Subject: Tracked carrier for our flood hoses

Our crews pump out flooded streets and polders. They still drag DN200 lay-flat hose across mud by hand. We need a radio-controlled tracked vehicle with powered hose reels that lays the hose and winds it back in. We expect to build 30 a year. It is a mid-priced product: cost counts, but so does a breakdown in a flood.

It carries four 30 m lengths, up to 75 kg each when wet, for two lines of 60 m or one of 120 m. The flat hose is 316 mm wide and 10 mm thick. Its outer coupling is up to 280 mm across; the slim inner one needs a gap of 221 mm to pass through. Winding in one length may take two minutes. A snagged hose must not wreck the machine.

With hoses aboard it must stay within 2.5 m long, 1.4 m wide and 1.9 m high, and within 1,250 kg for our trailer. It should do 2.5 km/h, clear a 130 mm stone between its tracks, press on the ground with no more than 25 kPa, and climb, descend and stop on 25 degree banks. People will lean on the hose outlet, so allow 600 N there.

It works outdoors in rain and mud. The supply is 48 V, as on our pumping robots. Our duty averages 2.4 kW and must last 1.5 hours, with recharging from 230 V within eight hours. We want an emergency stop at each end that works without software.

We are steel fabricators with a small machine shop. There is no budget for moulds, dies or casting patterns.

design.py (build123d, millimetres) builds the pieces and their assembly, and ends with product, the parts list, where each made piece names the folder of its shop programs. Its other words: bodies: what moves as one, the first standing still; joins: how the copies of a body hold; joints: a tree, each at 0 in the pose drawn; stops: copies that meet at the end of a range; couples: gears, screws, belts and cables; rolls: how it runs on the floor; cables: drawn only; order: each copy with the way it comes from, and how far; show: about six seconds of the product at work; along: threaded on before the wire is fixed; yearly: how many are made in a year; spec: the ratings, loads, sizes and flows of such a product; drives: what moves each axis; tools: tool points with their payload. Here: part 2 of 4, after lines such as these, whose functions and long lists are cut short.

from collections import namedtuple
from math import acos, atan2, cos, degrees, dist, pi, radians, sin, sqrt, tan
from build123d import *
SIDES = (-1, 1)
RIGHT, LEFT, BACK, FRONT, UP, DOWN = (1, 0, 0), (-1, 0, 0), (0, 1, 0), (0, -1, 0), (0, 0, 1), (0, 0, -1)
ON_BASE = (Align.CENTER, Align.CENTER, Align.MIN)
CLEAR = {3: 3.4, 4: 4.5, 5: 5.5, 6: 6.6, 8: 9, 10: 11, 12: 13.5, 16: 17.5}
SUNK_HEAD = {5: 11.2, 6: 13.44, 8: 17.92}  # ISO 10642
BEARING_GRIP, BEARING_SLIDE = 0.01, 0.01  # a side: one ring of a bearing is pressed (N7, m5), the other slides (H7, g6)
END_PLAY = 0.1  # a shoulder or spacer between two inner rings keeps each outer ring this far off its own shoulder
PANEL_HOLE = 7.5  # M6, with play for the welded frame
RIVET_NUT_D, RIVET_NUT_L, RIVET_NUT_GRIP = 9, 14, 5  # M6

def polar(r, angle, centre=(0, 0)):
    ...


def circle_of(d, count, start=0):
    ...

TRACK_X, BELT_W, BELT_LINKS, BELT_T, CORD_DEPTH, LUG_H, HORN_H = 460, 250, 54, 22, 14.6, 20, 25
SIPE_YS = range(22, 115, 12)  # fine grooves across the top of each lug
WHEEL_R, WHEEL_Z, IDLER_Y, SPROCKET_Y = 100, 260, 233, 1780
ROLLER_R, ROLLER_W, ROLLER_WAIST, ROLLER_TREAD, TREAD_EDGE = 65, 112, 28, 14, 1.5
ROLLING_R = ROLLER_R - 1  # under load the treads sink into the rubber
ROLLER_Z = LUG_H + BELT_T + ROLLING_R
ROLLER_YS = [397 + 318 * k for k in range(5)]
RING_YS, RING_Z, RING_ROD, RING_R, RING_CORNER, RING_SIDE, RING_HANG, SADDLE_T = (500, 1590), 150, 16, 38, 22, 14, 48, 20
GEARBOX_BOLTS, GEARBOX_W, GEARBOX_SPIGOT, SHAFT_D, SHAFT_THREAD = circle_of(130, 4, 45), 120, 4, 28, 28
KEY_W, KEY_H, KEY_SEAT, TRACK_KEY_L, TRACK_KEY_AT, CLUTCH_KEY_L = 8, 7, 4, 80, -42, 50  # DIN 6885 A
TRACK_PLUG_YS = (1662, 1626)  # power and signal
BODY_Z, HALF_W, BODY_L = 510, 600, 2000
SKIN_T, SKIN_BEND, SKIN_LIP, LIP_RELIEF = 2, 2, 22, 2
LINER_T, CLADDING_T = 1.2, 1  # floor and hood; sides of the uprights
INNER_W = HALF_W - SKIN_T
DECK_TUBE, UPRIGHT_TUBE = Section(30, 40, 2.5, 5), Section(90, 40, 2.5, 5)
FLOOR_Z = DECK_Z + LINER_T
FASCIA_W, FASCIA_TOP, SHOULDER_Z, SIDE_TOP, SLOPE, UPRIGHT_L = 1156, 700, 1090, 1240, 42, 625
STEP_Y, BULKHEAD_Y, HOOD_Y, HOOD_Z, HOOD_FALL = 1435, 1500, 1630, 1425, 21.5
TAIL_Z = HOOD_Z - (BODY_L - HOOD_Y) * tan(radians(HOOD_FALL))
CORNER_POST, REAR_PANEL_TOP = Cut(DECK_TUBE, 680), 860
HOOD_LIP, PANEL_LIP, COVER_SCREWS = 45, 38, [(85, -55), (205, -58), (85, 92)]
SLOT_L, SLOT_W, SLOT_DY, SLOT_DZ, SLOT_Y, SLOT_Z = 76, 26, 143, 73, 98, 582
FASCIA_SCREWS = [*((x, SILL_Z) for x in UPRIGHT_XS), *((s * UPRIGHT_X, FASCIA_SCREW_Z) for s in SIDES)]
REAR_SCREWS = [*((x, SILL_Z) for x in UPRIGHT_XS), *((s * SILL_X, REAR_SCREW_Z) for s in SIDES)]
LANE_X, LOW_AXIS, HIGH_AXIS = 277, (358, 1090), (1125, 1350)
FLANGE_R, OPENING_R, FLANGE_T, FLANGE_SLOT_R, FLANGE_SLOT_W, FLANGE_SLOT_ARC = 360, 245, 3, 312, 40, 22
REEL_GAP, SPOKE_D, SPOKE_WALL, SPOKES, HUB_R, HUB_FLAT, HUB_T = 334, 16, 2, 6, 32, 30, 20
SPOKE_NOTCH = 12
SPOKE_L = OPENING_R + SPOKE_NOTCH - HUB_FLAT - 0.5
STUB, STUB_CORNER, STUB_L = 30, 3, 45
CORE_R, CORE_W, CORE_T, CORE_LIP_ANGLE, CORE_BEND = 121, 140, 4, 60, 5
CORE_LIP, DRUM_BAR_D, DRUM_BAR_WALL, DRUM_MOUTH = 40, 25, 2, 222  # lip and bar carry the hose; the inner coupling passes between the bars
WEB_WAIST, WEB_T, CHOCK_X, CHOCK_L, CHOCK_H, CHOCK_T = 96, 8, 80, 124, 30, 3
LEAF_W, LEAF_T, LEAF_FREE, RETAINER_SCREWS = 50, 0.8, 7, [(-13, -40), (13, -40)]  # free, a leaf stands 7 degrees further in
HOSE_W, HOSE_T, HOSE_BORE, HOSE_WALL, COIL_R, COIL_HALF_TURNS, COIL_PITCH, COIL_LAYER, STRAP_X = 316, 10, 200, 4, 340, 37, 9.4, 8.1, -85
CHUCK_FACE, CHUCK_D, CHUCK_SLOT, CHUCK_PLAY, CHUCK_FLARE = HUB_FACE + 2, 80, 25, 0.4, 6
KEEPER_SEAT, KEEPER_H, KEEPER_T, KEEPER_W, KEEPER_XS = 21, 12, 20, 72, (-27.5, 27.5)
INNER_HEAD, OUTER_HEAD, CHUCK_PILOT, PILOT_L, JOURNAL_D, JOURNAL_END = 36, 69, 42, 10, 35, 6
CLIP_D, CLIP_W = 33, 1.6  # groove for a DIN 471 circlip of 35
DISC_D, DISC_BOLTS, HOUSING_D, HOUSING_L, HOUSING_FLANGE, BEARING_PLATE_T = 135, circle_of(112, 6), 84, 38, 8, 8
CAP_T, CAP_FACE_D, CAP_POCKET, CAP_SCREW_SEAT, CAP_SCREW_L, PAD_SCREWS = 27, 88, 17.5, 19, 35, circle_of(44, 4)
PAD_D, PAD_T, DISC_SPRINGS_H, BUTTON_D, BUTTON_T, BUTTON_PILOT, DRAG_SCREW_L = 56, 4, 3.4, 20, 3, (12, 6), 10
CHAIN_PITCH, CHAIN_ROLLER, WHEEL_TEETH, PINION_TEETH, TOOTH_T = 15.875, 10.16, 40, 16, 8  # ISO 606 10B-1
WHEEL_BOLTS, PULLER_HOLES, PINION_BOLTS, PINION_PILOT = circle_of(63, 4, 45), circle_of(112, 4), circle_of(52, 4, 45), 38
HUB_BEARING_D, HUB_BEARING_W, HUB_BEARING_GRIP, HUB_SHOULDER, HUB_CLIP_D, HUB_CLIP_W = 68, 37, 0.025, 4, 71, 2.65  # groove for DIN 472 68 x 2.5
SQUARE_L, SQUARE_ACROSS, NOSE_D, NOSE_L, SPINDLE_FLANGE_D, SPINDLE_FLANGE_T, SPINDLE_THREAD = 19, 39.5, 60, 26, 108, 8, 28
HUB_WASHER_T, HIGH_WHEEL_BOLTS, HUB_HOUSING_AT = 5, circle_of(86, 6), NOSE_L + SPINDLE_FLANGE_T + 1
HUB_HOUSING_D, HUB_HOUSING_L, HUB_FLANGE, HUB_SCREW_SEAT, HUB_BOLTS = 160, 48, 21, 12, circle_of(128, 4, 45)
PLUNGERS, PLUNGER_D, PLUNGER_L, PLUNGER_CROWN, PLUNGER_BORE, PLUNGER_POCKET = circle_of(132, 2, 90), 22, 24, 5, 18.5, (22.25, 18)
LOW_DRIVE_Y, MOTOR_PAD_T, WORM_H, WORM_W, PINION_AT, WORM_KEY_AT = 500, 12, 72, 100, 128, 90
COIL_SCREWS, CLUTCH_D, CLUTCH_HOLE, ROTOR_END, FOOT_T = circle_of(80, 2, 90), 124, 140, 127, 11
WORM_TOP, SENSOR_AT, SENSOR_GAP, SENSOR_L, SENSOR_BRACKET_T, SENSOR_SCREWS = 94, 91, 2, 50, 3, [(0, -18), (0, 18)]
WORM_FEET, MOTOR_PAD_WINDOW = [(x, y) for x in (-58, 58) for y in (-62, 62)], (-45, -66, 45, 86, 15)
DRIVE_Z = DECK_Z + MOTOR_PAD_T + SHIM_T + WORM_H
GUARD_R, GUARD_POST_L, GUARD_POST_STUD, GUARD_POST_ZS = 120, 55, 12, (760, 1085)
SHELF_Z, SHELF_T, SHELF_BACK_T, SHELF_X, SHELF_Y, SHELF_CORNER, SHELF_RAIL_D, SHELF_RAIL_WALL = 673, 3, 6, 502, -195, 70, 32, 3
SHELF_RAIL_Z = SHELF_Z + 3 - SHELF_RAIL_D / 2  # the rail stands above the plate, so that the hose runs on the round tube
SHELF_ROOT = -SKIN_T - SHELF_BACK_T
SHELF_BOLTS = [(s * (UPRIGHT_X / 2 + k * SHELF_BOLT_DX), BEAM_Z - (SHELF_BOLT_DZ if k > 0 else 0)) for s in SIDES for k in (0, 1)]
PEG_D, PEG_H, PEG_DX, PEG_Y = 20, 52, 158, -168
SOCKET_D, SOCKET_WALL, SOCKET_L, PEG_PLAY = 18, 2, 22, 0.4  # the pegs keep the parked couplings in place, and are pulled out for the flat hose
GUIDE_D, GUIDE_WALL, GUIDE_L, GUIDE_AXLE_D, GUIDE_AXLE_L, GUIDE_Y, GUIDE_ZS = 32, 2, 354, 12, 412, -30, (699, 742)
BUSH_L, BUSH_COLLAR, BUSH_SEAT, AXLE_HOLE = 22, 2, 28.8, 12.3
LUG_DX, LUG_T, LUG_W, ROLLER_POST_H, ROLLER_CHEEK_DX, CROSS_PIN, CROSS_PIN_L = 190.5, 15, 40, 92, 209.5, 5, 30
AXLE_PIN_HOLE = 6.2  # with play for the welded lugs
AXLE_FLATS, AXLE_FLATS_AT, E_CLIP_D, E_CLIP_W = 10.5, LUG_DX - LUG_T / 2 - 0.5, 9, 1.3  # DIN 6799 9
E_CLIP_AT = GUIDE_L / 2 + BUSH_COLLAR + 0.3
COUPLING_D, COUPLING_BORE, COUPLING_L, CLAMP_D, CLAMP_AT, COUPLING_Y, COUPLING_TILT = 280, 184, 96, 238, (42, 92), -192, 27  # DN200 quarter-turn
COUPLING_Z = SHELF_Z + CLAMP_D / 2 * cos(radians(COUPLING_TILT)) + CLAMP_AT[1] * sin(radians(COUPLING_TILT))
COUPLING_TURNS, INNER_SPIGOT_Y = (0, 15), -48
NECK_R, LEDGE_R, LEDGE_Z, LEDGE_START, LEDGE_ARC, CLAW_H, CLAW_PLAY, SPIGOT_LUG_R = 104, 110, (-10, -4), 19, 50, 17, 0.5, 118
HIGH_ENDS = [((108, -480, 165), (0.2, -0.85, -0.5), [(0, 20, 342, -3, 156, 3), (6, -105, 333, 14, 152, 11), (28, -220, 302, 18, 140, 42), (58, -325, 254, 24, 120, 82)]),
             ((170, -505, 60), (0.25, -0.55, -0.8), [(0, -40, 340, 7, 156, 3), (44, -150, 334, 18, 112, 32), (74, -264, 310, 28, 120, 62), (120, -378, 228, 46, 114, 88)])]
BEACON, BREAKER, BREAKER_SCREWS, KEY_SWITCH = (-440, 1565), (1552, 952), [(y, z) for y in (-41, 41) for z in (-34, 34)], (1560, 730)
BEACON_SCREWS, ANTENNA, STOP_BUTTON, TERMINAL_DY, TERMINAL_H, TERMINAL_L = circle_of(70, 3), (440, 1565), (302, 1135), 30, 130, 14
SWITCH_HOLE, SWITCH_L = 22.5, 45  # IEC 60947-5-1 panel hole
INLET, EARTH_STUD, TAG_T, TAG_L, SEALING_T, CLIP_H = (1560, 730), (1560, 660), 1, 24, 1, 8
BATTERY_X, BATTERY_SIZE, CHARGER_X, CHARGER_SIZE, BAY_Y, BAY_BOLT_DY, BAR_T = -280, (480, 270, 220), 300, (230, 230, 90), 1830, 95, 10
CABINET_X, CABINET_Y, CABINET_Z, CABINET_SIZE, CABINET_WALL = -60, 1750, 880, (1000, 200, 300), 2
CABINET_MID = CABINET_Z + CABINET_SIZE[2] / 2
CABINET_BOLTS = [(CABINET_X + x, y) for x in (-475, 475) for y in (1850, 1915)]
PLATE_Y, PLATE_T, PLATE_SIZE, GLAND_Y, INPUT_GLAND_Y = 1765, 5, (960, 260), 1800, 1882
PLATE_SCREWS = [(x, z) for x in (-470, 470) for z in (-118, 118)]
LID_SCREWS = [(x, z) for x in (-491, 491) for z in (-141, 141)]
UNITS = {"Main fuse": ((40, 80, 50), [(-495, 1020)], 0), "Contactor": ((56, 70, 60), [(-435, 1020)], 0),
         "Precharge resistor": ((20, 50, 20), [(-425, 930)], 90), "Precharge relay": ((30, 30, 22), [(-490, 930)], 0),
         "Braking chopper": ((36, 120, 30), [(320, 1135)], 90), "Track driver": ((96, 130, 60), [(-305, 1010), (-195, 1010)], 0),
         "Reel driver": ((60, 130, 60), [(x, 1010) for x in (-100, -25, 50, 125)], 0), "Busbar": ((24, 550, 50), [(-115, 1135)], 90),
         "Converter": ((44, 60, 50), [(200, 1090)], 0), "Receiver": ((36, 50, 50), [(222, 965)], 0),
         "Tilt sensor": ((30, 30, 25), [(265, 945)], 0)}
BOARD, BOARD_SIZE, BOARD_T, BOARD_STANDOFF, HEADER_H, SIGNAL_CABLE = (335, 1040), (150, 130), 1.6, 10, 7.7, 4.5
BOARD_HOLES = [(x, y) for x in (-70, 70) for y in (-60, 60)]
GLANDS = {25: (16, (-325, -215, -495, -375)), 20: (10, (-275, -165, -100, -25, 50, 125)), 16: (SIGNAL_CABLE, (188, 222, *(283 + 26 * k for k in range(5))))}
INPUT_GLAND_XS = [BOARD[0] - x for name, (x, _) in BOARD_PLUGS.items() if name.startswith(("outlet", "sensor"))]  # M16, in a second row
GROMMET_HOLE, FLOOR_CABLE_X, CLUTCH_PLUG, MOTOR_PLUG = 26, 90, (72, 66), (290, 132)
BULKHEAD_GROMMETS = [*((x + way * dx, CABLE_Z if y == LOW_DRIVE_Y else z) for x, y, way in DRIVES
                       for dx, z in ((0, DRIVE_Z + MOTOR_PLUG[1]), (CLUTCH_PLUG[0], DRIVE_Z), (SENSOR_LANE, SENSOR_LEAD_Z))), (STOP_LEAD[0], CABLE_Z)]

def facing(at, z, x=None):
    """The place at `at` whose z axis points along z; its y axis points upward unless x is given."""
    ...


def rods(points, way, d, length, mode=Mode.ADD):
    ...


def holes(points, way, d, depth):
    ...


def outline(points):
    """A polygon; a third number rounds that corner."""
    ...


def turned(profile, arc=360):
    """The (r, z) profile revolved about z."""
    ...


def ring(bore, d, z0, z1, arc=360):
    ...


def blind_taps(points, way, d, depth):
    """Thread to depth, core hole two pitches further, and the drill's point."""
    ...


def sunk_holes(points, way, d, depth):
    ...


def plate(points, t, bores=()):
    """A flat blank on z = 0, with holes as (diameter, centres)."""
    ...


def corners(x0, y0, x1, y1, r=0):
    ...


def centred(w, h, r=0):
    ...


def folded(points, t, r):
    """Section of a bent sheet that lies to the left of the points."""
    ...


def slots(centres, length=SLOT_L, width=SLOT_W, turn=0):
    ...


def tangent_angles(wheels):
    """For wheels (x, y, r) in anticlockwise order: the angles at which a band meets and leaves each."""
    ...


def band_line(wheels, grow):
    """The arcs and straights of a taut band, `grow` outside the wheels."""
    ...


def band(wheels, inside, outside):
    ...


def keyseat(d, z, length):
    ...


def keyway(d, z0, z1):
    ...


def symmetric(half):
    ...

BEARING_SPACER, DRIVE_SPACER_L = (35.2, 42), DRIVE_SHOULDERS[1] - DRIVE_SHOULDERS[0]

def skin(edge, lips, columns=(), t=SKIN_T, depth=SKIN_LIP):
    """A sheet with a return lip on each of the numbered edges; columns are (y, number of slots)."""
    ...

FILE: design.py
def make_hood():
    """Bulkhead, top and sloping roof of the service bay."""
    section = folded([(BODY_L, TAIL_Z - HOOD_LIP), (BODY_L, TAIL_Z), (HOOD_Y, HOOD_Z), (BULKHEAD_Y, HOOD_Z), (BULKHEAD_Y, FLOOR_Z)], LINER_T, SKIN_BEND)
    with BuildPart() as part:
        extrude(Plane.YZ * section, INNER_W, both=True)
        holes([(x, BULKHEAD_Y, z) for x, z in BULKHEAD_GROMMETS], BACK, GROMMET_HOLE, LINER_T)
        holes([(BEACON[0] + x, BEACON[1] + y, HOOD_Z) for x, y in BEACON_SCREWS], DOWN, CLEAR[4], LINER_T)
        holes([(*BEACON, HOOD_Z), (*ANTENNA, HOOD_Z)], DOWN, 16.5, LINER_T)
    return part.part


def make_cabinet_tray():
    y0, y1 = CABINET_Y - 10, CABINET_Y + CABINET_SIZE[1] + 5
    with BuildPart() as part:
        extrude(Plane.YZ * folded([(y1, -30), (y1, 0), (y0, 0), (y0, -30)], SKIN_T, SKIN_BEND), INNER_W, both=True)
        extrude(slots([(CABINET_X + 5, GLAND_Y)], 940, 46), -SKIN_T, mode=Mode.SUBTRACT)
        first, last = min(INPUT_GLAND_XS), max(INPUT_GLAND_XS)
        extrude(slots([((first + last) / 2, INPUT_GLAND_Y)], last - first + 32, 32), -SKIN_T, mode=Mode.SUBTRACT)
        holes(CABINET_BOLTS, DOWN, CLEAR[8], SKIN_T)
    return part.part


def make_fascia():
    return plate(corners(-FASCIA_W / 2, BODY_Z + 6, FASCIA_W / 2, FASCIA_TOP, 8), SKIN_T, [(PANEL_HOLE, FASCIA_SCREWS), (CLEAR[12], SHELF_BOLTS)])


def make_rear_panel():
    x, top = INNER_W - DECK_TUBE.w, REAR_PANEL_TOP
    edge = [(x, top), (-x, top), (-HALF_W, top, 8), (-HALF_W, BODY_Z, 8), (HALF_W, BODY_Z, 8), (HALF_W, top, 8)]
    with BuildPart() as part:
        add(skin(edge, (0,), [((k - 3.5) * SLOT_DY, 4) for k in range(8)], depth=PANEL_LIP))
        holes(REAR_SCREWS, UP, PANEL_HOLE, SKIN_T)
    return part.part


# ---- Shelf and rollers
def make_shelf_back():
    x, ear, top = SHELF_X + 20, SHELF_X - 36, SHELF_RAIL_Z + 22
    edge = [(-x, top, 6), (-x, 614, 8), (-ear, 614, 8), (-ear, 636, 4), (ear, 636, 4), (ear, 614, 8), (x, 614, 8), (x, top, 6)]
    return plate(edge, SHELF_BACK_T, [(12, SHELF_BOLTS)])


def make_shelf_rail():
    with BuildPart() as part:
        with BuildLine() as path:
            FilletPolyline((-SHELF_X, SHELF_ROOT), (-SHELF_X, SHELF_Y), (SHELF_X, SHELF_Y), (SHELF_X, SHELF_ROOT), radius=SHELF_CORNER)
        with BuildSketch(Plane((-SHELF_X, SHELF_ROOT, 0), z_dir=FRONT)):
            Circle(SHELF_RAIL_D / 2)
            Circle(SHELF_RAIL_D / 2 - SHELF_RAIL_WALL, mode=Mode.SUBTRACT)
        sweep(path=path.wire())
    return part.part


PEGS = [(s * LANE_X + k * PEG_DX, PEG_Y) for s in SIDES for k in SIDES]


def make_shelf_plate():
    inset = sqrt((SHELF_RAIL_D / 2) ** 2 - (SHELF_Z - SHELF_T - SHELF_RAIL_Z) ** 2)  # its lower edge meets the inside of the rail
    x, y, r = SHELF_X - inset, SHELF_Y + inset, SHELF_CORNER - inset
    edge = [(-x, SHELF_ROOT), (-x, y, r), (x, y, r), (x, SHELF_ROOT)]
    with BuildPart() as part:
        add(plate(edge, SHELF_T, [(SOCKET_D - 2 * SOCKET_WALL + PEG_PLAY, PEGS)]))
        extrude(slots([(0, y) for y in (-75, -115, -155)], 110, 18), SHELF_T, mode=Mode.SUBTRACT)
    return part.part


PEG_STEM_R = (SOCKET_D - PEG_PLAY) / 2 - SOCKET_WALL
PEG_STEM = [(PEG_STEM_R - 1, -SOCKET_L - SHELF_T), (PEG_STEM_R, 1 - SOCKET_L - SHELF_T), (PEG_STEM_R, 0), (PEG_D / 2, 0)]


def make_peg():
    return turned([(0, PEG_STEM[0][1]), *PEG_STEM, (PEG_D / 2, PEG_H), (0, PEG_H)])


def make_peg_socket():
    return ring(SOCKET_D - 2 * SOCKET_WALL, SOCKET_D, 0, SOCKET_L)


def axle_lug(height, axle, t):
    return plate([(-LUG_W / 2, 0), (LUG_W / 2, 0), (LUG_W / 2, height, 6), (-LUG_W / 2, height, 6)], t, [(AXLE_HOLE, [(0, axle)])])


def make_roller_post():
    """The upper roller wrings the hose as it is picked up; for laying it is lifted out of its slots, so that the couplings pass."""
    lower, upper = (z - SHELF_Z for z in GUIDE_ZS)
    with BuildPart() as part:
        add(axle_lug(ROLLER_POST_H, lower, LUG_T))
        half = AXLE_FLATS / 2 + 0.2
        extrude(outline(corners(-half, upper - GUIDE_AXLE_D / 2, half, 2 * ROLLER_POST_H, 2)), LUG_T, mode=Mode.SUBTRACT)
        holes([(-LUG_W / 2, z, LUG_T / 2) for z in (lower, upper)], RIGHT, CROSS_PIN, LUG_W)
    return part.part


def make_roller_cheek():
    return axle_lug(ROLLER_POST_H, GUIDE_ZS[0] - SHELF_Z, SHELF_BACK_T)


TUBE_SEAT = [(r, GUIDE_L / 2 - depth) for r, depth in ((BUSH_SEAT / 2 + 0.5, 0), (BUSH_SEAT / 2, 0.5), (BUSH_SEAT / 2, BUSH_L), (GUIDE_D / 2 - GUIDE_WALL, BUSH_L + 1))]


def make_roller_tube():
    return turned(symmetric([(GUIDE_D / 2, GUIDE_L / 2), *TUBE_SEAT]))


BUSH_OUTSIDE = [(BUSH_SEAT / 2 - 0.5, BUSH_L - BUSH_COLLAR), (BUSH_SEAT / 2 + 0.05, BUSH_L - BUSH_COLLAR - 1.5), (BUSH_SEAT / 2 + 0.05, 0),
                (GUIDE_D / 2 - 0.5, 0), (GUIDE_D / 2 - 0.5, -BUSH_COLLAR)]
BUSH_INSIDE = [(6.65, BUSH_L - BUSH_COLLAR), (6.15, BUSH_L - BUSH_COLLAR - 0.5), (6.15, -BUSH_COLLAR)]


def make_roller_bush():
    return turned(BUSH_OUTSIDE + BUSH_INSIDE[::-1])


def make_guide_axle():
    """Flats in the posts' slots keep the pin holes in line; two clips keep the roller on its axle."""
    with BuildPart() as part:
        Cylinder(GUIDE_AXLE_D / 2, GUIDE_AXLE_L)
        for s in SIDES:
            add(ring(E_CLIP_D, GUIDE_D, s * E_CLIP_AT, s * (E_CLIP_AT + E_CLIP_W)), mode=Mode.SUBTRACT)
            for k in SIDES:
                extrude(Plane.XZ * outline(corners(k * AXLE_FLATS / 2, s * AXLE_FLATS_AT, k * GUIDE_AXLE_D, s * GUIDE_AXLE_L)), GUIDE_AXLE_D, both=True, mode=Mode.SUBTRACT)
        holes([(-GUIDE_AXLE_D / 2, 0, s * LUG_DX) for s in SIDES], RIGHT, AXLE_PIN_HOLE, GUIDE_AXLE_D)
    return part.part


# ---- Reels: z runs outward from the inner face of the spokes
def make_flange_quadrant():
    """Laid face up and face down in turn, four of them have a notch for each spoke."""
    notch = outline(corners(0, -SPOKE_D / 2 - 0.1, OPENING_R + SPOKE_NOTCH, SPOKE_D / 2 + 0.1))
    with BuildPart() as part:
        add(ring(2 * OPENING_R, 2 * FLANGE_R, 0, FLANGE_T, 90))
        with BuildSketch():
            for middle in (22.5, 67.5):
                SlotArc(Edge.make_circle(FLANGE_SLOT_R, start_angle=middle - FLANGE_SLOT_ARC / 2, end_angle=middle + FLANGE_SLOT_ARC / 2), FLANGE_SLOT_W)
            with PolarLocations(0, SPOKES):
                add(notch)
        extrude(amount=FLANGE_T, mode=Mode.SUBTRACT)
    return part.part


def make_spoke():
    return ring(SPOKE_D - 2 * SPOKE_WALL, SPOKE_D, 0, SPOKE_L)


def make_drum_bar():
    """Stiffens the open edge of a core plate, and rounds it for the hose."""
    return ring(DRUM_BAR_D - 2 * DRUM_BAR_WALL, DRUM_BAR_D, 0, REEL_GAP)


def hub_outline(grow=0):
    with BuildSketch() as sketch:
        Circle(HUB_R + grow)
        RegularPolygon(HUB_FLAT + grow, SPOKES, major_radius=False, rotation=30, mode=Mode.INTERSECT)
    return sketch.sketch


def make_reel_hub():
    with BuildPart() as part:
        extrude(hub_outline(), HUB_T)
        extrude(outline(centred(STUB + 0.3, STUB + 0.3, STUB_CORNER)), HUB_T, mode=Mode.SUBTRACT)
    return part.part


def make_reel_stub():
    return plate(centred(STUB, STUB, STUB_CORNER), STUB_L)


def make_drive_web():
    """Behind the spokes of the driven flange, it ties the hub to both core plates, their lips and their bars."""
    y, top, bar = CORE_W / 2, CORE_R - CORE_T, DRUM_MOUTH / 2
    bend = (CORE_T * tan(radians(CORE_LIP_ANGLE / 2)) - y, top)
    half = [(y + DRUM_BAR_D, bar - 15, 8), (y + DRUM_BAR_D, bar), (y, bar, 2), (y, top), (*bend, CORE_BEND), polar(CORE_LIP - 2, 180 + CORE_LIP_ANGLE, bend)]
    with BuildPart() as part:
        add(plate([(WEB_WAIST / 2, 0, 40), *half, (-WEB_WAIST / 2, 0, 40), *((a, -b, *r) for a, b, *r in half[::-1])], WEB_T))
        extrude(hub_outline(0.2), WEB_T, mode=Mode.SUBTRACT)
    return part.part


def make_core_plate():
    """Two of these are the drum. The hose's inner coupling is pushed in between them, up to their lips."""
    section = folded([(CORE_W / 2, 0), (-CORE_W / 2, 0), polar(CORE_LIP, 180 + CORE_LIP_ANGLE, (-CORE_W / 2, 0))], CORE_T, CORE_BEND)
    with BuildPart() as part:
        extrude(Plane.YZ * section, REEL_GAP / 2, both=True)
        extrude(slots([(s * 82, 5) for s in SIDES], 110, 56), -CORE_T, mode=Mode.SUBTRACT)
        sunk_holes(RETAINER_SCREWS, DOWN, 5, CORE_T)
    return part.part


def make_coupling_chock():
    """Four of these keep the inner coupling in the middle of the drum."""
    return plate([(-CHOCK_L / 2, 0), (-CHOCK_L / 2 + 15, -CHOCK_H, 8), (15, -CHOCK_H, 20), (CHOCK_L / 2, -4), (CHOCK_L / 2, 0)], CHOCK_T)


def make_retainer_spring():
    """Two leaves press with 25 N each behind the inner coupling's band. They hold three times its weight, and let it go at about 90 N."""
    with BuildPart() as part:
        extrude(Plane.YZ * folded([(55, -6.5), (43.5, -13.2), (38.5, -8.2), (-28, 0), (-52, 0)], LEAF_T, 4 * LEAF_T), LEAF_W / 2, both=True)
        holes(RETAINER_SCREWS, DOWN, CLEAR[5], LEAF_T)
    return part.part


# ---- Reel bearings and drives: z runs away from the reel
def chuck_stem(head):
    """From the end of the journal to the back of the head."""
    shoulder, r = head + PILOT_L, JOURNAL_D / 2 - BEARING_SLIDE
    end = shoulder + HOUSING_L + JOURNAL_END
    return [(r - 1, end), (r, end - 1), (r, shoulder), (CHUCK_PILOT / 2 - 0.5, shoulder), (CHUCK_PILOT / 2 - 0.02, shoulder - 0.5),
            (CHUCK_PILOT / 2 - 0.02, head), (CHUCK_D / 2, head)]


CHUCK_HALF = (STUB + CHUCK_PLAY) / 2
CHUCK_MOUTH = [(CHUCK_HALF, -STUB / 2, STUB_CORNER), (CHUCK_HALF, KEEPER_SEAT - CHUCK_FLARE), (CHUCK_HALF + CHUCK_FLARE, KEEPER_SEAT), (CHUCK_D, KEEPER_SEAT), (CHUCK_D, CHUCK_D)]


def both_sides(half):
    return half + [(-x, *rest) for x, *rest in half[::-1]]


def chuck(head):
    """A head with a flared pocket that takes a low reel's square stub from above, on a journal for two 6207 bearings."""
    stem, groove = chuck_stem(head), head + PILOT_L + HOUSING_L
    with BuildPart() as part:
        add(turned([(0, stem[0][1]), *stem, (CHUCK_D / 2, 0), (0, 0)]))
        add(ring(CLIP_D, CHUCK_D, groove, groove + CLIP_W), mode=Mode.SUBTRACT)
        extrude(outline(both_sides(CHUCK_MOUTH)), CHUCK_SLOT, mode=Mode.SUBTRACT)
        blind_taps([(x, KEEPER_SEAT, CHUCK_SLOT / 2) for x in KEEPER_XS], FRONT, 8, 16)
    return part.part


def make_inner_chuck():
    return chuck(INNER_HEAD)


def make_outer_chuck():
    with BuildPart() as part:
        add(chuck(OUTER_HEAD))
        blind_taps([(x, y, OUTER_HEAD) for x, y in WHEEL_BOLTS], DOWN, 8, 14)
    return part.part


def make_chuck_keeper():
    """It seats on the chuck, not on the stub, and is the fourth side of the pocket."""
    tongue, flare = STUB / 2 + CHUCK_PLAY, CHUCK_HALF + CHUCK_FLARE - 0.6
    half = [(flare - KEEPER_SEAT + tongue, tongue), (flare, KEEPER_SEAT), (KEEPER_W / 2, KEEPER_SEAT), (KEEPER_W / 2, KEEPER_SEAT + KEEPER_H, 1.5)]
    with BuildPart() as part:
        extrude(outline(both_sides(half)), KEEPER_T)
        holes([(x, KEEPER_SEAT, KEEPER_T / 2) for x in KEEPER_XS], BACK, CLEAR[8], KEEPER_H)
    return part.part


HUB_BEARING_AT = HUB_HOUSING_AT + HUB_SHOULDER
SPINDLE_END = HUB_BEARING_AT + HUB_BEARING_W - 1  # short of the bearing's face, so that the end washer clamps its inner rings
SPINDLE_STEM = [(JOURNAL_D / 2 - 1, SPINDLE_END), (JOURNAL_D / 2 + BEARING_GRIP, SPINDLE_END - 1), (JOURNAL_D / 2 + BEARING_GRIP, HUB_BEARING_AT), (24, HUB_BEARING_AT),
                (24, NOSE_L + SPINDLE_FLANGE_T), (SPINDLE_FLANGE_D / 2, NOSE_L + SPINDLE_FLANGE_T)]
SPINDLE_NOSE = [(STUB / 2 - 0.5, -SQUARE_L), (SQUARE_ACROSS / 2, 3 - SQUARE_L), (SQUARE_ACROSS / 2, 0), (NOSE_D / 2 - 0.5, 0), (NOSE_D / 2 - 0.02, 0.5),
                (NOSE_D / 2 - 0.02, NOSE_L), (SPINDLE_FLANGE_D / 2, NOSE_L)]


def make_high_spindle():
    """Its square drives the reel's hub, which one M16 bolt draws against the nose."""
    with BuildPart() as part:
        add(turned([(0, SPINDLE_END), *SPINDLE_STEM, *SPINDLE_NOSE[::-1], (0, -SQUARE_L)]))
        with Locations((0, 0, -SQUARE_L)), PolarLocations(STUB, 4):
            Box(STUB, NOSE_D, SQUARE_L, align=ON_BASE, mode=Mode.SUBTRACT)
        blind_taps([(0, 0, -SQUARE_L)], UP, 16, SPINDLE_THREAD)
        blind_taps([(0, 0, SPINDLE_END)], DOWN, 16, SPINDLE_THREAD)
        holes([(x, y, NOSE_L) for x, y in HIGH_WHEEL_BOLTS], UP, 8, SPINDLE_FLANGE_T)
    return part.part


HUB_SEAT_R, HUB_CLIP_AT = HUB_BEARING_D / 2 - HUB_BEARING_GRIP, HUB_SHOULDER + HUB_BEARING_W
HUB_HOUSING_BODY = [(HOUSING_D / 2 - 1, HUB_HOUSING_L), (HOUSING_D / 2 - 0.03, HUB_HOUSING_L - 1), (HOUSING_D / 2 - 0.03, HUB_FLANGE), (HUB_HOUSING_D / 2, HUB_FLANGE)]
HUB_BORE = [(HUB_BEARING_D / 2 + 0.5, HUB_HOUSING_L), (HUB_SEAT_R, HUB_HOUSING_L - 1), (HUB_SEAT_R, HUB_SHOULDER), (30, HUB_SHOULDER), (30, 0)]


def make_hub_housing():
    with BuildPart() as part:
        add(turned([*HUB_HOUSING_BODY, (HUB_HOUSING_D / 2, 0), *HUB_BORE[::-1]]))
        holes([(0, 0, HUB_CLIP_AT)], UP, HUB_CLIP_D, HUB_CLIP_W)
        holes(HUB_BOLTS, UP, CLEAR[8], HUB_FLANGE)
        holes(HUB_BOLTS, UP, 15, HUB_FLANGE - HUB_SCREW_SEAT)
        holes(PLUNGERS, UP, *PLUNGER_POCKET)
    return part.part


def make_drag_plunger():
    with BuildPart() as part:
        Cylinder(PLUNGER_D / 2, PLUNGER_L, align=ON_BASE)
        holes([(0, 0, PLUNGER_CROWN)], UP, PLUNGER_BORE, PLUNGER_L)
    return part.part


REEL_HOUSING_BODY = [(HOUSING_D / 2 - 1, HOUSING_L), (HOUSING_D / 2 - 0.03, HOUSING_L - 1), (HOUSING_D / 2 - 0.03, HOUSING_FLANGE), (DISC_D / 2, HOUSING_FLANGE)]
REEL_HOUSING_RIM = [(DISC_D / 2 - 0.5, 0), (DISC_D / 2, 0.5)]
REEL_SEAT_R, REEL_BEARING_W = 72 / 2 - BEARING_GRIP, 17  # seat of a 6207 bearing
REEL_BORE = [(36.5, 0), (REEL_SEAT_R, 1), (REEL_SEAT_R, REEL_BEARING_W + END_PLAY), (32.5, REEL_BEARING_W + END_PLAY)]
REEL_SPACER_L = HOUSING_L - 2 * REEL_BEARING_W
REEL_BORE_FAR = [(r, HOUSING_L - z) for r, z in REEL_BORE]


def make_reel_housing():
    with BuildPart() as part:
        add(turned(REEL_HOUSING_BODY + REEL_HOUSING_RIM[::-1] + REEL_BORE + REEL_BORE_FAR[::-1]))
        sunk_holes(DISC_BOLTS, UP, 6, HOUSING_FLANGE)
    return part.part


def make_reel_spacer():
    return ring(*BEARING_SPACER, 0, REEL_SPACER_L)


CAP_FACE = [(CAP_FACE_D / 2 - 1, CAP_T), (CAP_FACE_D / 2, CAP_T - 2), (DISC_D / 2 - 2, CAP_T - 2), (DISC_D / 2, CAP_T - 4)]
CAP_BORE = [(PAD_D / 2 + 1, 0), (PAD_D / 2 + 0.5, 0.5), (PAD_D / 2 + 0.5, CAP_POCKET)]

def make_bearing_cap():
    """The black disc in the skin: it covers the bearing and holds the drag brake."""
    with BuildPart() as part:
        add(turned([(0, CAP_T), *CAP_FACE, (DISC_D / 2, 0), *CAP_BORE, (0, CAP_POCKET)]))
        holes(DISC_BOLTS, UP, CLEAR[6], CAP_T)
        holes([(x, y, CAP_SCREW_SEAT) for x, y in DISC_BOLTS], UP, 11, CAP_T)
        holes(PAD_SCREWS, UP, 5, CAP_T)
        holes([(0, 0)], UP, 8, CAP_T)
    return part.part


BUTTON_OUTSIDE = [(BUTTON_PILOT[0] / 2 - 0.4, -BUTTON_PILOT[1]), (BUTTON_PILOT[0] / 2, 0.4 - BUTTON_PILOT[1]), (BUTTON_PILOT[0] / 2, 0), (BUTTON_D / 2, 0), (BUTTON_D / 2, BUTTON_T)]


def make_thrust_button():
    return turned([(0, -BUTTON_PILOT[1]), *BUTTON_OUTSIDE, (0, BUTTON_T)])


def make_drag_pad():
    """It floats on the tips of four screws, which keep it from turning, and guides the stem of the thrust button."""
    with BuildPart() as part:
        Cylinder(PAD_D / 2, PAD_T, align=ON_BASE)
        holes(PAD_SCREWS, UP, CLEAR[5] + 0.5, PAD_T)
        holes([(0, 0)], UP, BUTTON_PILOT[0] + 0.3, PAD_T)
    return part.part


def pitch_radius(teeth):
    return CHAIN_PITCH / 2 / sin(pi / teeth)


def chain_teeth(teeth):
    """A plate wheel: roller seats on the pitch circle, flanks that open at 25 degrees."""
    r, seat, flank = pitch_radius(teeth), CHAIN_ROLLER / 2 + 0.12, radians(25)
    apex, far = r - seat / sin(flank), r + 6
    gap = outline([(apex, 0, seat), (far, -(far - apex) * tan(flank)), (far, (far - apex) * tan(flank))])
    with BuildSketch() as sketch:
        Circle(r + 3)
        with PolarLocations(0, teeth):
            add(gap, mode=Mode.SUBTRACT)
    return sketch.sketch


def make_chain_wheel():
    with BuildPart() as part:
        extrude(chain_teeth(WHEEL_TEETH), TOOTH_T)
        holes([(0, 0)], UP, CHUCK_PILOT, TOOTH_T)
        holes(PULLER_HOLES, UP, CLEAR[8], TOOTH_T)
        sunk_holes([(x, y, TOOTH_T) for x, y in WHEEL_BOLTS], DOWN, 8, TOOTH_T)
    return part.part


def make_high_chain_wheel():
    with BuildPart() as part:
        extrude(chain_teeth(WHEEL_TEETH), TOOTH_T)
        holes([(0, 0)], UP, NOSE_D, TOOTH_T)
        sunk_holes(HIGH_WHEEL_BOLTS, UP, 8, TOOTH_T)
    return part.part


def make_chain_pinion():
    with BuildPart() as part:
        extrude(chain_teeth(PINION_TEETH), TOOTH_T)
        holes([(0, 0)], UP, PINION_PILOT, TOOTH_T)
        holes(PINION_BOLTS, UP, CLEAR[6], TOOTH_T)
    return part.part


def make_sensor_bracket():
    """It holds a proximity switch over the slots of the clutch's cup, which turns with the reel: 15 pulses a turn."""
    edge = [(-10, -28, 6), (12, -28, 6), (SENSOR_AT + 11, -11, 6), (SENSOR_AT + 11, 11, 6), (12, 28, 6), (-10, 28, 6)]
    return plate(edge, SENSOR_BRACKET_T, [(CLEAR[6], SENSOR_SCREWS), (12.5, [(SENSOR_AT, 0)])])


# ---- Control cabinet: seen from the service end, so x is reversed
def on_plate(x, z):
    return CABINET_X - x, z - CABINET_MID


def ears(size, turn):
    return [polar(size[1] / 2 + 7, a + turn) for a in (90, 270)]


UNIT_SCREWS = [(x + dx, z + dz) for size, spots, turn in UNITS.values() for x, z in spots for dx, dz in ears(size, turn)]
BOARD_POSTS = [(BOARD[0] + x, BOARD[1] + z) for x, z in BOARD_HOLES]


def make_mounting_plate():
    bores = [(PANEL_HOLE, PLATE_SCREWS), (4, [on_plate(*p) for p in UNIT_SCREWS]), (3, [on_plate(*p) for p in BOARD_POSTS])]
    return plate(centred(*PLATE_SIZE, 3), PLATE_T, bores)


def make_controller_board():
    return plate(centred(*BOARD_SIZE), BOARD_T, [(3.2, BOARD_HOLES)])


# ---- Bought units
def make_track_belt():
    """Rubber track 250 x 72 x 54, drawn in (y, z): staggered chevron lugs, guide horns and sprocket holes."""
    wheels = [(IDLER_Y, WHEEL_Z, WHEEL_R), (ROLLER_YS[0], ROLLER_Z, ROLLING_R), (ROLLER_YS[-1], ROLLER_Z, ROLLING_R), (SPROCKET_Y, WHEEL_Z, WHEEL_R)]
    cord = band_line(wheels, CORD_DEPTH)
    cord = cord[-1:] + cord[:-1]  # from the top of the sprocket
    pitch, half = sum(e.length for e in cord) / BELT_LINKS, BELT_W / 2

    def link(k):
        """x along the belt, y across, z outward from its inner face."""
        s = k % BELT_LINKS * pitch
        for edge in cord:
            if s <= edge.length:
                along = edge % (s / edge.length)
                out = along.rotate(Axis.Z, -90)
                return facing(edge @ (s / edge.length) - out * CORD_DEPTH, out, along)
            s -= edge.length

    def lug(side):
        with BuildPart() as piece:
            for z, w, end in ((BELT_T - 7, 23, half - 0.5), (BELT_T + LUG_H, 12, half - 7)):
                spine = [(10, 15), (-14, 52), (10, end)]
                with BuildSketch(Plane.XY.offset(z)):
                    add(outline([(x + w, side * y) for x, y in spine] + [(x - w, side * y) for x, y in spine[::-1]]))
            loft(ruled=True)
            with Locations(*[(0, side * y, BELT_T + LUG_H) for y in SIPE_YS]):
                Box(80, 3, 3, rotation=(45, 0, 0), mode=Mode.SUBTRACT)
        return piece.part

    with BuildPart() as horn:
        extrude(Plane.XZ * outline([(-15, 4), (-6, -HORN_H), (6, -HORN_H), (15, 4)]), 9, both=True)
    lugs = {s: lug(s) for s in SIDES}
    with BuildPart() as part:
        extrude(band(wheels, 0, 12), ROLLER_W / 2 + 6, both=True)
        extrude(band(wheels, 10, BELT_T), half, both=True)
        for s in SIDES:
            with Locations(*[link(k + s / 4) for k in range(BELT_LINKS)]):
                add(lugs[s])
        with Locations(*[link(k + 0.5) * Pos(0, s * 25) for k in range(BELT_LINKS) for s in SIDES]):
            add(horn.part)
        with Locations(*[link(k) * Pos(0, 0, BELT_T / 2) for k in range(BELT_LINKS)]):
            Box(38, 26, BELT_T + 10, mode=Mode.SUBTRACT)
        split(bisect_by=Plane.XZ, keep=Keep.BOTTOM)  # the lugs that roll onto the floor flatten
    return part.part


def make_ring_saddle():
    with BuildPart() as part:
        extrude(outline([(-20, 0), (20, 0), (17, 27, 12), (-17, 27, 12)]), SADDLE_T / 2, both=True)
        extrude(slots([(0, 0)], 2 * RING_ROD + 0.2, RING_ROD + 0.05, 90), SADDLE_T / 2, both=True, mode=Mode.SUBTRACT)
    return part.part


def make_tie_ring():
    top = RING_CORNER + RING_SIDE
    with BuildPart() as part:
        with BuildLine() as path:
            FilletPolyline((-RING_R, top), (-RING_R, 0), (RING_R, 0), (RING_R, top), radius=RING_CORNER)
            ThreePointArc((RING_R, top), (0, top + RING_R), (-RING_R, top))
        with BuildSketch(Plane(path.wire() @ 0, z_dir=path.wire() % 0)):
            Circle(RING_ROD / 2)
        sweep(path=path.wire())
    return part.part


def make_track_gearmotor():
    """Hypoid gearbox with flange and spigot; motor, brake and plugs lie toward -x."""
    middle = -GEARBOX_W / 2 - 6
    with BuildPart() as part:
        extrude(Plane.XY.offset(-GEARBOX_W) * outline(centred(160, 160, 30)), GEARBOX_W - 16)
        rods([(0, 0, 0)], DOWN, 158, 16)
        add(ring(64, 71.95, 0, GEARBOX_SPIGOT))
        extrude(facing((-80, 0, middle), LEFT) * outline(centred(108, 108, 14)), 210)
        rods([(-290, 0, middle)], LEFT, 104, 80)
        rods([(y - SPROCKET_Y, 0, middle - 54) for y in TRACK_PLUG_YS], DOWN, 28, 22)
        holes([(0, 0, 0)], DOWN, 45.1, GEARBOX_W)
        holes(GEARBOX_BOLTS, DOWN, 10, 22)
    return part.part


def make_track_gearmotor_output():
    with BuildPart() as part:
        add(ring(SHAFT_D, 45, -GEARBOX_W, GEARBOX_SPIGOT))
        keyway(SHAFT_D, -GEARBOX_W, GEARBOX_SPIGOT)
    return part.part


def make_reel_gearmotor():
    """Size 063 worm box on slotted feet, output along x; the motor points to +y."""
    with BuildPart() as part:
        extrude(Plane.YZ * outline([(-72, -WORM_H), (72, -WORM_H), (72, WORM_TOP, 12), (-72, WORM_TOP, 30)]), WORM_W / 2, both=True)
        extrude(Plane.XY.offset(-WORM_H) * outline(centred(142, 152, 6)), FOOT_T)
        extrude(Plane.XY.offset(-WORM_H) * slots(WORM_FEET, 19, CLEAR[8], 90), FOOT_T, mode=Mode.SUBTRACT)
        rods([(0, 72, 63)], BACK, 100, 228)
        with Locations((0, MOTOR_PLUG[0] - 45, MOTOR_PLUG[1] - 5)):
            Box(50, 50, 40)
        rods([(0, MOTOR_PLUG[0], MOTOR_PLUG[1])], FRONT, 22, 20)
        holes([(-WORM_W / 2, 0, 0)], RIGHT, 25.1, WORM_W)
        holes([(x, y, WORM_TOP) for x, y in SENSOR_SCREWS], DOWN, 6, 14)
        for s in SIDES:
            holes([(s * WORM_W / 2, y, z) for y, z in COIL_SCREWS], (-s, 0, 0), 6, 14)
    return part.part


def make_reel_gearmotor_output():
    with BuildPart() as part:
        rods([(0, 0, -WORM_W / 2)], UP, 25, WORM_W / 2 + ROTOR_END - 1)
        rods([(0, 0, WORM_W / 2 + 0.5)], UP, 32, 3.5)
        keyseat(25, WORM_KEY_AT, CLUTCH_KEY_L)
        holes([(0, 0, ROTOR_END)], DOWN, 8, 24)
    return part.part


def make_clutch_coil():
    with BuildPart() as part:
        add(ring(40.4, 100, WORM_W / 2, 80))
        rods([(CLUTCH_PLUG[1], 0, CLUTCH_PLUG[0])], LEFT, 12, 20)
        sunk_holes([(x, y, 80) for x, y in COIL_SCREWS], DOWN, 6, 30)
    return part.part


def make_clutch_rotor():
    """The input side, with the disc pack: it is keyed and clamped to the gearmotor's shaft."""
    with BuildPart() as part:
        add(turned([(12.5, WORM_W / 2 + 4), (20, WORM_W / 2 + 4), (20, 80.5), (54, 80.5), (54, 110), (17, 110), (17, ROTOR_END), (12.5, ROTOR_END)]))
        keyway(25, WORM_W / 2, 120)
    return part.part


def make_clutch_hub():
    """The output side: a slotted cup for the outer discs, which carries the pinion and turns on a bearing of its own."""
    r, pilot, end = CLUTCH_D / 2, PINION_PILOT / 2 - 0.02, PINION_AT + TOOTH_T
    with BuildPart() as part:
        add(turned([(54.2, 82), (r, 82), (r, 116), (32, 116), (32, PINION_AT), (pilot, PINION_AT), (pilot, end), (17.05, end), (17.05, 110.1), (54.2, 110.1)]))
        with Locations((0, 0, SENSOR_AT)), PolarLocations(r, 6):
            Box(20, 20, 20, mode=Mode.SUBTRACT)
        holes([(x, y, PINION_AT) for x, y in PINION_BOLTS], DOWN, 6, 14)
    return part.part


def parallel_key(length):
    with BuildPart() as part:
        extrude(slots([(0, 0)], length, KEY_W), KEY_H)
    return part.part


def roller_chain(pinion):
    """A closed 10B-1 chain from the wheel at the origin to the pinion."""
    wheels = [(0, 0, pitch_radius(WHEEL_TEETH)), (*pinion, pitch_radius(PINION_TEETH))]
    seated = [[polar(r, k * 360 / teeth, (x, y)) for k in range(-2 * teeth, 2 * teeth) if start <= k * 360 / teeth <= end]
              for (x, y, r), teeth, (start, end) in zip(wheels, (WHEEL_TEETH, PINION_TEETH), tangent_angles(wheels))]
    rollers = seated[0] + seated[1]
    for a, b in ((seated[0][-1], seated[1][0]), (seated[1][-1], seated[0][0])):
        count = round(dist(a, b) / CHAIN_PITCH)
        rollers += [Vector(a) + (Vector(b) - Vector(a)) * k / count for k in range(1, count)]
    with BuildPart() as part:
        for s in SIDES:
            extrude(Plane.XY.offset(s * 4.85) * band(wheels, -7, 7), s * 3.3)
        with Locations(*rollers):
            Cylinder(CHAIN_ROLLER / 2, 12)
    return part.part


def make_low_chain():
    return roller_chain((LOW_DRIVE_Y - LOW_AXIS[0], DRIVE_Z - LOW_AXIS[1]))


def make_high_chain():
    return roller_chain((0, DRIVE_Z - HIGH_AXIS[1]))


def make_disc_springs():
    """Two, rim to rim, as pressed."""
    bore, rim, t, h = 6.1, 12.5, 1.5, DISC_SPRINGS_H
    return turned([(bore, 0), (rim, h / 2 - t), (rim, h / 2 + t), (bore, h), (bore, h - t), (rim - 0.5, h / 2), (bore, t)])


def make_drag_screw():  # ISO 4026
    return socket_screw(8, DRAG_SCREW_L, [(4, 0)], 4)


def make_grip_screw():
    return socket_screw(6, CAP_SCREW_L, [(3, 0), (5, 0), (5, 24, 1.5)], 5)


# Couplings: the mouth lies on z = 0, the tail points to -z
def claw(back, arc):
    """A claw about the x axis, hooked inward; `back` is its profile from the root round the outside."""
    hook, stem = NECK_R + CLAW_PLAY, LEDGE_R + CLAW_PLAY
    return Rot(0, 0, -arc / 2) * turned([(hook, CLAW_H), (hook, -LEDGE_Z[0]), (stem, -LEDGE_Z[0]), (stem, LEDGE_Z[1]), *back], arc)


def make_coupling_head():
    r, bore, first, floor = COUPLING_D / 2, COUPLING_BORE / 2, 121, -CLAW_H - 1
    lug = claw([(123, LEDGE_Z[1]), (123, 11), (131, 11), (131, CLAW_H)], 26)
    track = turned([(NECK_R, 0), (NECK_R, LEDGE_Z[1]), (LEDGE_R, LEDGE_Z[1]), (LEDGE_R, LEDGE_Z[0]), (NECK_R, LEDGE_Z[0]), (NECK_R, floor),
                    (132, floor), (132, LEDGE_Z[0]), (124, LEDGE_Z[0]), (124, 0)], LEDGE_ARC)
    mouth = ring(2 * NECK_R, 264, floor, 0, 32)
    with BuildPart() as part:
        add(turned([(bore, -6), (NECK_R, -6), (NECK_R, 0), (r, 0, 4), (r, -32, 3), (116, -32), (116, -CLAMP_AT[0]), (HOSE_BORE / 2, -CLAMP_AT[0]),
                    (HOSE_BORE / 2, -COUPLING_L), (bore, -COUPLING_L)]))
        for feature, start, mode in ((lug, 0, Mode.ADD), (track, LEDGE_START, Mode.SUBTRACT), (mouth, LEDGE_START + LEDGE_ARC, Mode.SUBTRACT)):
            with PolarLocations(0, 3, first + start):
                add(feature, mode=mode)
    return part.part


def make_coupling_seal():
    return turned([(COUPLING_BORE / 2, -6), (NECK_R, -6), (NECK_R, 0), (97, 1.5), (COUPLING_BORE / 2, 1)])


def make_coupling_latch():
    with BuildPart() as part:
        add(ring(COUPLING_D, COUPLING_D + 12, -29, -4, 32))
        add(Rot(0, 0, 5) * ring(COUPLING_D - 2, COUPLING_D + 14, -17, 0, 22), mode=Mode.SUBTRACT)
    return part.part


def make_hose_clamp():
    """Three segments, drawn together by pairs of screws in pockets."""
    near, far = CLAMP_AT
    with BuildPart() as part:
        add(ring(HOSE_BORE + 2 * HOSE_WALL, CLAMP_D, -far, -near))
        with PolarLocations(CLAMP_D / 2, 3, 90):
            with Locations((-10, 0, -(near + far) / 2)):
                Box(30, 3, far - near, mode=Mode.SUBTRACT)
            with Locations(*[(0, s * 45, -(near + far) / 2) for s in SIDES]):
                Box(32, 60, 38, mode=Mode.SUBTRACT)
            with Locations(*[(-9, 0, -(near + far) / 2 + s * 10) for s in SIDES]):
                Cylinder(5, 44, rotation=(90, 0, 0))
    return part.part


def make_coupling_spigot():
    """The slim pattern, without the head's ring, which fits into the drum."""
    r, bore, first = HOSE_BORE / 2, COUPLING_BORE / 2 - 4, 90
    lug = claw([(r, LEDGE_Z[1]), (r, -30), (LEDGE_R, -30), (SPIGOT_LUG_R, -14), (SPIGOT_LUG_R, CLAW_H, 3)], 18)
    ledge = ring(HOSE_BORE, 2 * LEDGE_R, *LEDGE_Z, LEDGE_ARC)
    with BuildPart() as part:
        add(turned([(bore, -6), (r, -6), (r, LEDGE_Z[1]), (NECK_R, LEDGE_Z[1]), (NECK_R, -34), (r, -34), (r, -COUPLING_L), (bore, -COUPLING_L)]))
        for feature, start in ((lug, 0), (ledge, LEDGE_START)):
            with PolarLocations(0, 3, first + start):
                add(feature)
    return part.part


def make_spigot_seal():
    return turned([(COUPLING_BORE / 2 - 4, -6), (HOSE_BORE / 2, -6), (HOSE_BORE / 2 - 2, 0), (COUPLING_BORE / 2 - 2, 0)])


def make_band_clamp():
    d = HOSE_BORE + 2 * HOSE_WALL
    with BuildPart() as part:
        add(ring(d, d + 5, -84, -56))
        rods([(d / 2 + 8, -20, -70)], BACK, 14, 40)
    return part.part


def hose_mouth(coupling, sections):
    """The hose as it opens through the sections (place, half width, half height) onto a coupling's tail."""
    r, tail = HOSE_BORE / 2 + HOSE_WALL, coupling * Pos(0, 0, -COUPLING_L - 2)
    with BuildPart() as part:
        for place, a, b in [*sections, (tail, r - 3, r - 5)]:
            with BuildSketch(Plane(place)):
                SlotOverall(2 * a, 2 * b)
        loft()
        add(coupling * turned([(0, -COUPLING_L - 4), (r, -COUPLING_L - 4), (r, -CLAMP_AT[0]), (HOSE_BORE / 2, -CLAMP_AT[0]),
                               (HOSE_BORE / 2, -COUPLING_L), (0, -COUPLING_L)]))
    return part.part


LOW_COUPLING = facing((0, COUPLING_Y, COUPLING_Z), (0, *polar(1, 180 - COUPLING_TILT)))
INNER_SPIGOT = facing((0, INNER_SPIGOT_Y, 0), FRONT)


def make_hose_coil():
    """30 m wound flat about x, in half turns round two centres. The inner end opens onto its coupling."""
    def half_turn(k, inset):
        centre, r = (0, COIL_PITCH / 4 * (-1) ** k), COIL_R - COIL_PITCH / 4 - k * COIL_PITCH / 2 - inset
        return [polar(r, 90 - 180 * k - a, centre) for a in (0, 90, 180)]

    with BuildPart() as part:
        with BuildSketch(Plane.YZ):
            with BuildLine():
                outer, inner = ([half_turn(k, inset) for k in range(COIL_HALF_TURNS)] for inset in (0, COIL_LAYER))
                for points in outer + inner:
                    ThreePointArc(*points)
                Line(outer[0][0], inner[0][0])
                Line(outer[-1][-1], inner[-1][-1])
            make_face()
        extrude(amount=HOSE_W / 2, both=True)
        add(hose_mouth(INNER_SPIGOT, [(facing((0, inner[-1][1][0] + 3, 0), FRONT), 140, 8)]))
    return part.part


def make_low_hose_end():
    """The last turn: over the top of the coil, down behind the upper guide roller, and out to the coupling."""
    roller, wrap, lean = (GUIDE_Y, GUIDE_ZS[1]), GUIDE_D / 2 + 0.5, 3.6
    nip_y, nip_z = GUIDE_Y - 22, roller[1] - wrap - HOSE_T / 2
    with BuildPart() as part:
        with BuildSketch(Plane.YZ):
            with BuildLine():
                ends = []
                for rise, start in ((0.3, 0.3), (HOSE_T + 0.3, 1.3)):
                    r, bend = COIL_R + rise, wrap + HOSE_T + 0.3 - rise
                    ThreePointArc(polar(COIL_R + start, 10, LOW_AXIS), polar((r + COIL_R + start) / 2 + (rise - start) / 4, 40, LOW_AXIS), polar(r, 70, LOW_AXIS))
                    ThreePointArc(*(polar(r, a, LOW_AXIS) for a in (70, 120, 180 - lean)))
                    Line(polar(r, 180 - lean, LOW_AXIS), polar(bend, -lean, roller))
                    ThreePointArc(*(polar(bend, a, roller) for a in (-lean, -45, -90)))
                    Line(polar(bend, -90, roller), (nip_y - 1, roller[1] - bend))
                    ends.append((polar(COIL_R + start, 10, LOW_AXIS), (nip_y - 1, roller[1] - bend)))
                for a, b in zip(*ends):
                    Line(a, b)
            make_face()
        extrude(amount=HOSE_W / 2, both=True)
        add(hose_mouth(LOW_COUPLING, [(facing((0, nip_y, nip_z), FRONT), HOSE_W / 2 - 2, HOSE_T / 2 - 1)]))
    return part.part


def high_hose_end(mouth, way, sections):
    return hose_mouth(facing(mouth, way), [(facing((x, y, z), (0, *polar(1, 180 + tilt))), a, b) for x, y, z, tilt, a, b in sections])


def make_high_hose_end_left():
    return high_hose_end(*HIGH_ENDS[0])


def make_high_hose_end_right():
    return high_hose_end(*HIGH_ENDS[1])


def make_coil_strap():
    return ring(2 * COIL_R, 2 * COIL_R + 2, -9, 9)


def make_beacon_base():
    with BuildPart() as part:
        add(turned([(0, -12), (7, -12), (7, 0), (58, 0), (58, 5), (50, 5), (50, 36), (0, 36)]))
        holes(BEACON_SCREWS, UP, 4, 12)
    return part.part


def make_beacon_lens():
    return turned([(0, 98), (46, 98, 8), (49, 36), (46, 36), (43, 95, 6), (0, 95)])


def make_beacon_cage():
    with BuildPart() as part:
        for z in (56, 102):
            add(ring(106, 114, z, z + 3))
        rods([(x, y, 5) for x, y in circle_of(110, 6)], UP, 3, 108)
        add(ring(106, 114, 112, 115))
        for angle in (0, 60, 120):
            with Locations((0, 0, 113.5)):
                Box(110, 3, 2, rotation=(0, 0, angle))
    return part.part


def make_breaker():
    """Behind the skin on z = 0; its toggles stand through the window."""
    with BuildPart() as part:
        add(plate(centred(96, 82, 3), 8, [(4, BREAKER_SCREWS)]))
        Box(66, 76, 70, align=ON_BASE)
        extrude(outline(centred(66, 34)), -4)
    return part.part


def make_breaker_toggle():
    with BuildPart() as part:
        with Locations(*[(x, -3, -8) for x in (-20, 0, 20)]):
            Box(12, 14, 8)
        with Locations((0, -7, -13)):
            Box(56, 6, 4)
    return part.part


def make_key_switch():
    with BuildPart() as part:
        add(turned([(0, -SWITCH_L), (11, -SWITCH_L), (11, 0), (17, 0), (15, 6), (9, 6), (9, 12), (0, 12)]))
        extrude(Plane.YZ * outline([(-4, 12), (4, 12), (4, 14), (12, 17), (12, 31, 6), (-12, 31, 6), (-12, 17), (-4, 14)]), 3, both=True)
    return part.part


def make_stop_button():
    return turned([(0, -SWITCH_L), (11, -SWITCH_L), (11, 0), (15, 0), (15, 14), (20, 14), (20, 28, 6), (0, 28)])


def make_antenna():
    return turned([(0, -16), (8, -16), (8, 0), (16, 0), (14, 16), (5, 24), (4, 170), (0, 170)])


def footed_case(size):
    w, d, h = size
    with BuildPart() as part:
        extrude(outline(centred(w, d, 10)), h)
        add(plate(centred(w + 60, d - 20, 5), FOOT_T, [(CLEAR[8], [(s * (w / 2 + 15), k * BAY_BOLT_DY) for s in SIDES for k in SIDES])]))
    return part.part


def make_battery():
    with BuildPart() as part:
        add(footed_case(BATTERY_SIZE))
        rods([(BATTERY_SIZE[0] / 2, s * TERMINAL_DY, TERMINAL_H) for s in SIDES], RIGHT, 24, TERMINAL_L)
    return part.part


def make_charger():
    with BuildPart() as part:
        add(footed_case(CHARGER_SIZE))
        with Locations((0, 0, CHARGER_SIZE[2])), GridLocations(20, 1, 10, 1):
            Box(10, CHARGER_SIZE[1], 30, mode=Mode.SUBTRACT)
    return part.part


def make_cabinet():
    """Its back lies on z = 0; glands and bolts pass its bottom wall."""
    (w, d, h), t = CABINET_SIZE, CABINET_WALL
    with BuildPart() as part:
        Box(w, h, d, align=ON_BASE)
        extrude(Plane.XY.offset(t) * outline(centred(w - 2 * t, h - 2 * t)), d, mode=Mode.SUBTRACT)
        rods(PLATE_SCREWS, UP, 16, PLATE_Y - PLATE_T - CABINET_Y)
        holes([(x, y, 1) for x, y in PLATE_SCREWS], UP, 6, 12)
        with Locations(*[(x, y, d - 10) for x, y in LID_SCREWS]):
            Box(16, 16, 20)
        holes([(x, y, d) for x, y in LID_SCREWS], DOWN, 6, 16)
        for thread, (_, xs) in GLANDS.items():
            holes([(CABINET_X - x, -h / 2, GLAND_Y - CABINET_Y) for x in xs], BACK, thread, t)
        holes([(CABINET_X - x, -h / 2, INPUT_GLAND_Y - CABINET_Y) for x in INPUT_GLAND_XS], BACK, 16, t)
        holes([(CABINET_X - x, -h / 2, y - CABINET_Y) for x, y in CABINET_BOLTS], BACK, CLEAR[8], t)
    return part.part


def make_cabinet_lid():
    return plate(centred(CABINET_SIZE[0], CABINET_SIZE[2], 2), CABINET_WALL, [(CLEAR[6], LID_SCREWS), (SWITCH_HOLE, [on_plate(*STOP_BUTTON)])])


def plate_unit(name):
    """An electrical unit with two mounting ears and a label recess."""
    w, h, d = size = UNITS[name][0]
    with BuildPart() as part:
        extrude(outline(centred(w, h, 3)), d)
        add(plate(centred(min(w, 40) - 6, h + 26, 3), 3, [(CLEAR[4], ears(size, 0))]))
        extrude(Plane.XY.offset(d) * outline(centred(w - 10, h - 20)), -1, mode=Mode.SUBTRACT)
    return part.part


def gland(thread):
    with BuildPart() as part:
        add(turned([(0, -8), (thread / 2, -8), (thread / 2, 4), (thread / 2 + 2, 6), (thread / 2 + 2, 18), (thread / 2 - 1, 22), (0, 22)]))
        extrude(hexagon(thread + 4), 4)
        holes([(0, 0, -8)], UP, GLANDS[thread][0] + 0.4, 30)
    return part.part


def make_grommet():
    r = GROMMET_HOLE / 2
    return turned([(9, -3), (r, -3), (r + 1.2, 0), (r, 0), (r, LINER_T), (r + 3, LINER_T), (r + 3, LINER_T + 3), (9, LINER_T + 3)])


def make_rivet_nut():
    r = RIVET_NUT_D / 2
    return turned([(r - 0.7, 0), (r, 0), (r, -RIVET_NUT_L), (3, -RIVET_NUT_L), (3, -RIVET_NUT_GRIP), (r - 0.7, -RIVET_NUT_GRIP)])


def make_cable_clip():
    with BuildPart() as part:
        Box(25, 25, 2, align=ON_BASE)
        Box(16, 10, 2 * CLIP_H, align=ON_BASE)
        holes([(0, -5, CLIP_H)], BACK, 10.6, 10)
    return part.part


def make_charge_inlet():
    return turned([(0, -SWITCH_L), (11, -SWITCH_L), (11, 0), (16, 0), (16, 3), (14, 3), (14, 20, 2), (0, 20)])


def make_ring_terminal():
    with BuildPart() as part:
        add(ring(8.4, 15, 0, TAG_T))
        add(plate(corners(-2.5, -TAG_L, 2.5, -6), TAG_T))
        rods([(0, -TAG_L, 2.6)], BACK, 5, 10)
    return part.part


def standoff(d, across_flats, length, stud):
    with BuildPart() as part:
        extrude(hexagon(across_flats), length)
        rods([(0, 0)], DOWN, d, stud)
        holes([(0, 0, length)], DOWN, d, stud + 1)
    return part.part


def make_standoff():
    return standoff(3, 5.5, BOARD_STANDOFF, 6)


def make_guard_post():
    return standoff(6, 13, GUARD_POST_L, GUARD_POST_STUD)


# ---- Standard parts
def hexagon(across_flats):
    return outline(circle_of(across_flats * 2 / sqrt(3), 6))


def socket_screw(d, length, head, key):
    top = head[-1][1]
    with BuildPart() as part:
        add(turned([(0, -length), (d / 2, -length), *head, (0, top)]))
        extrude(Plane.XY.offset(top) * hexagon(key), -0.4 * d, mode=Mode.SUBTRACT)
    return part.part


def cap_screw(d, length):  # ISO 4762
    head, key = {3: (5.5, 2.5), 4: (7, 3), 6: (10, 5), 8: (13, 6), 10: (16, 8)}[d]
    return socket_screw(d, length, [(d / 2, 0), (head / 2, 0), (head / 2, d)], key)


def button_screw(d, length):  # ISO 7380
    head, key = {4: (7.6, 2.5), 5: (9.5, 3), 6: (10.5, 4), 8: (14, 5)}[d]
    return socket_screw(d, length, [(d / 2, 0), (head / 2, 0), (head / 2, 0.1 * d), (0.42 * head, 0.33 * d), (0.24 * head, 0.55 * d)], key)


def sunk_screw(d, length):  # ISO 10642
    return socket_screw(d, length, [(d / 2, (d - SUNK_HEAD[d]) / 2), (SUNK_HEAD[d] / 2, 0)], {5: 3, 6: 4, 8: 5}[d])


def hex_bolt(d, length):  # ISO 4017
    with BuildPart() as part:
        extrude(hexagon(1.5 * d), 0.625 * d)
        rods([(0, 0)], DOWN, d, length)
    return part.part
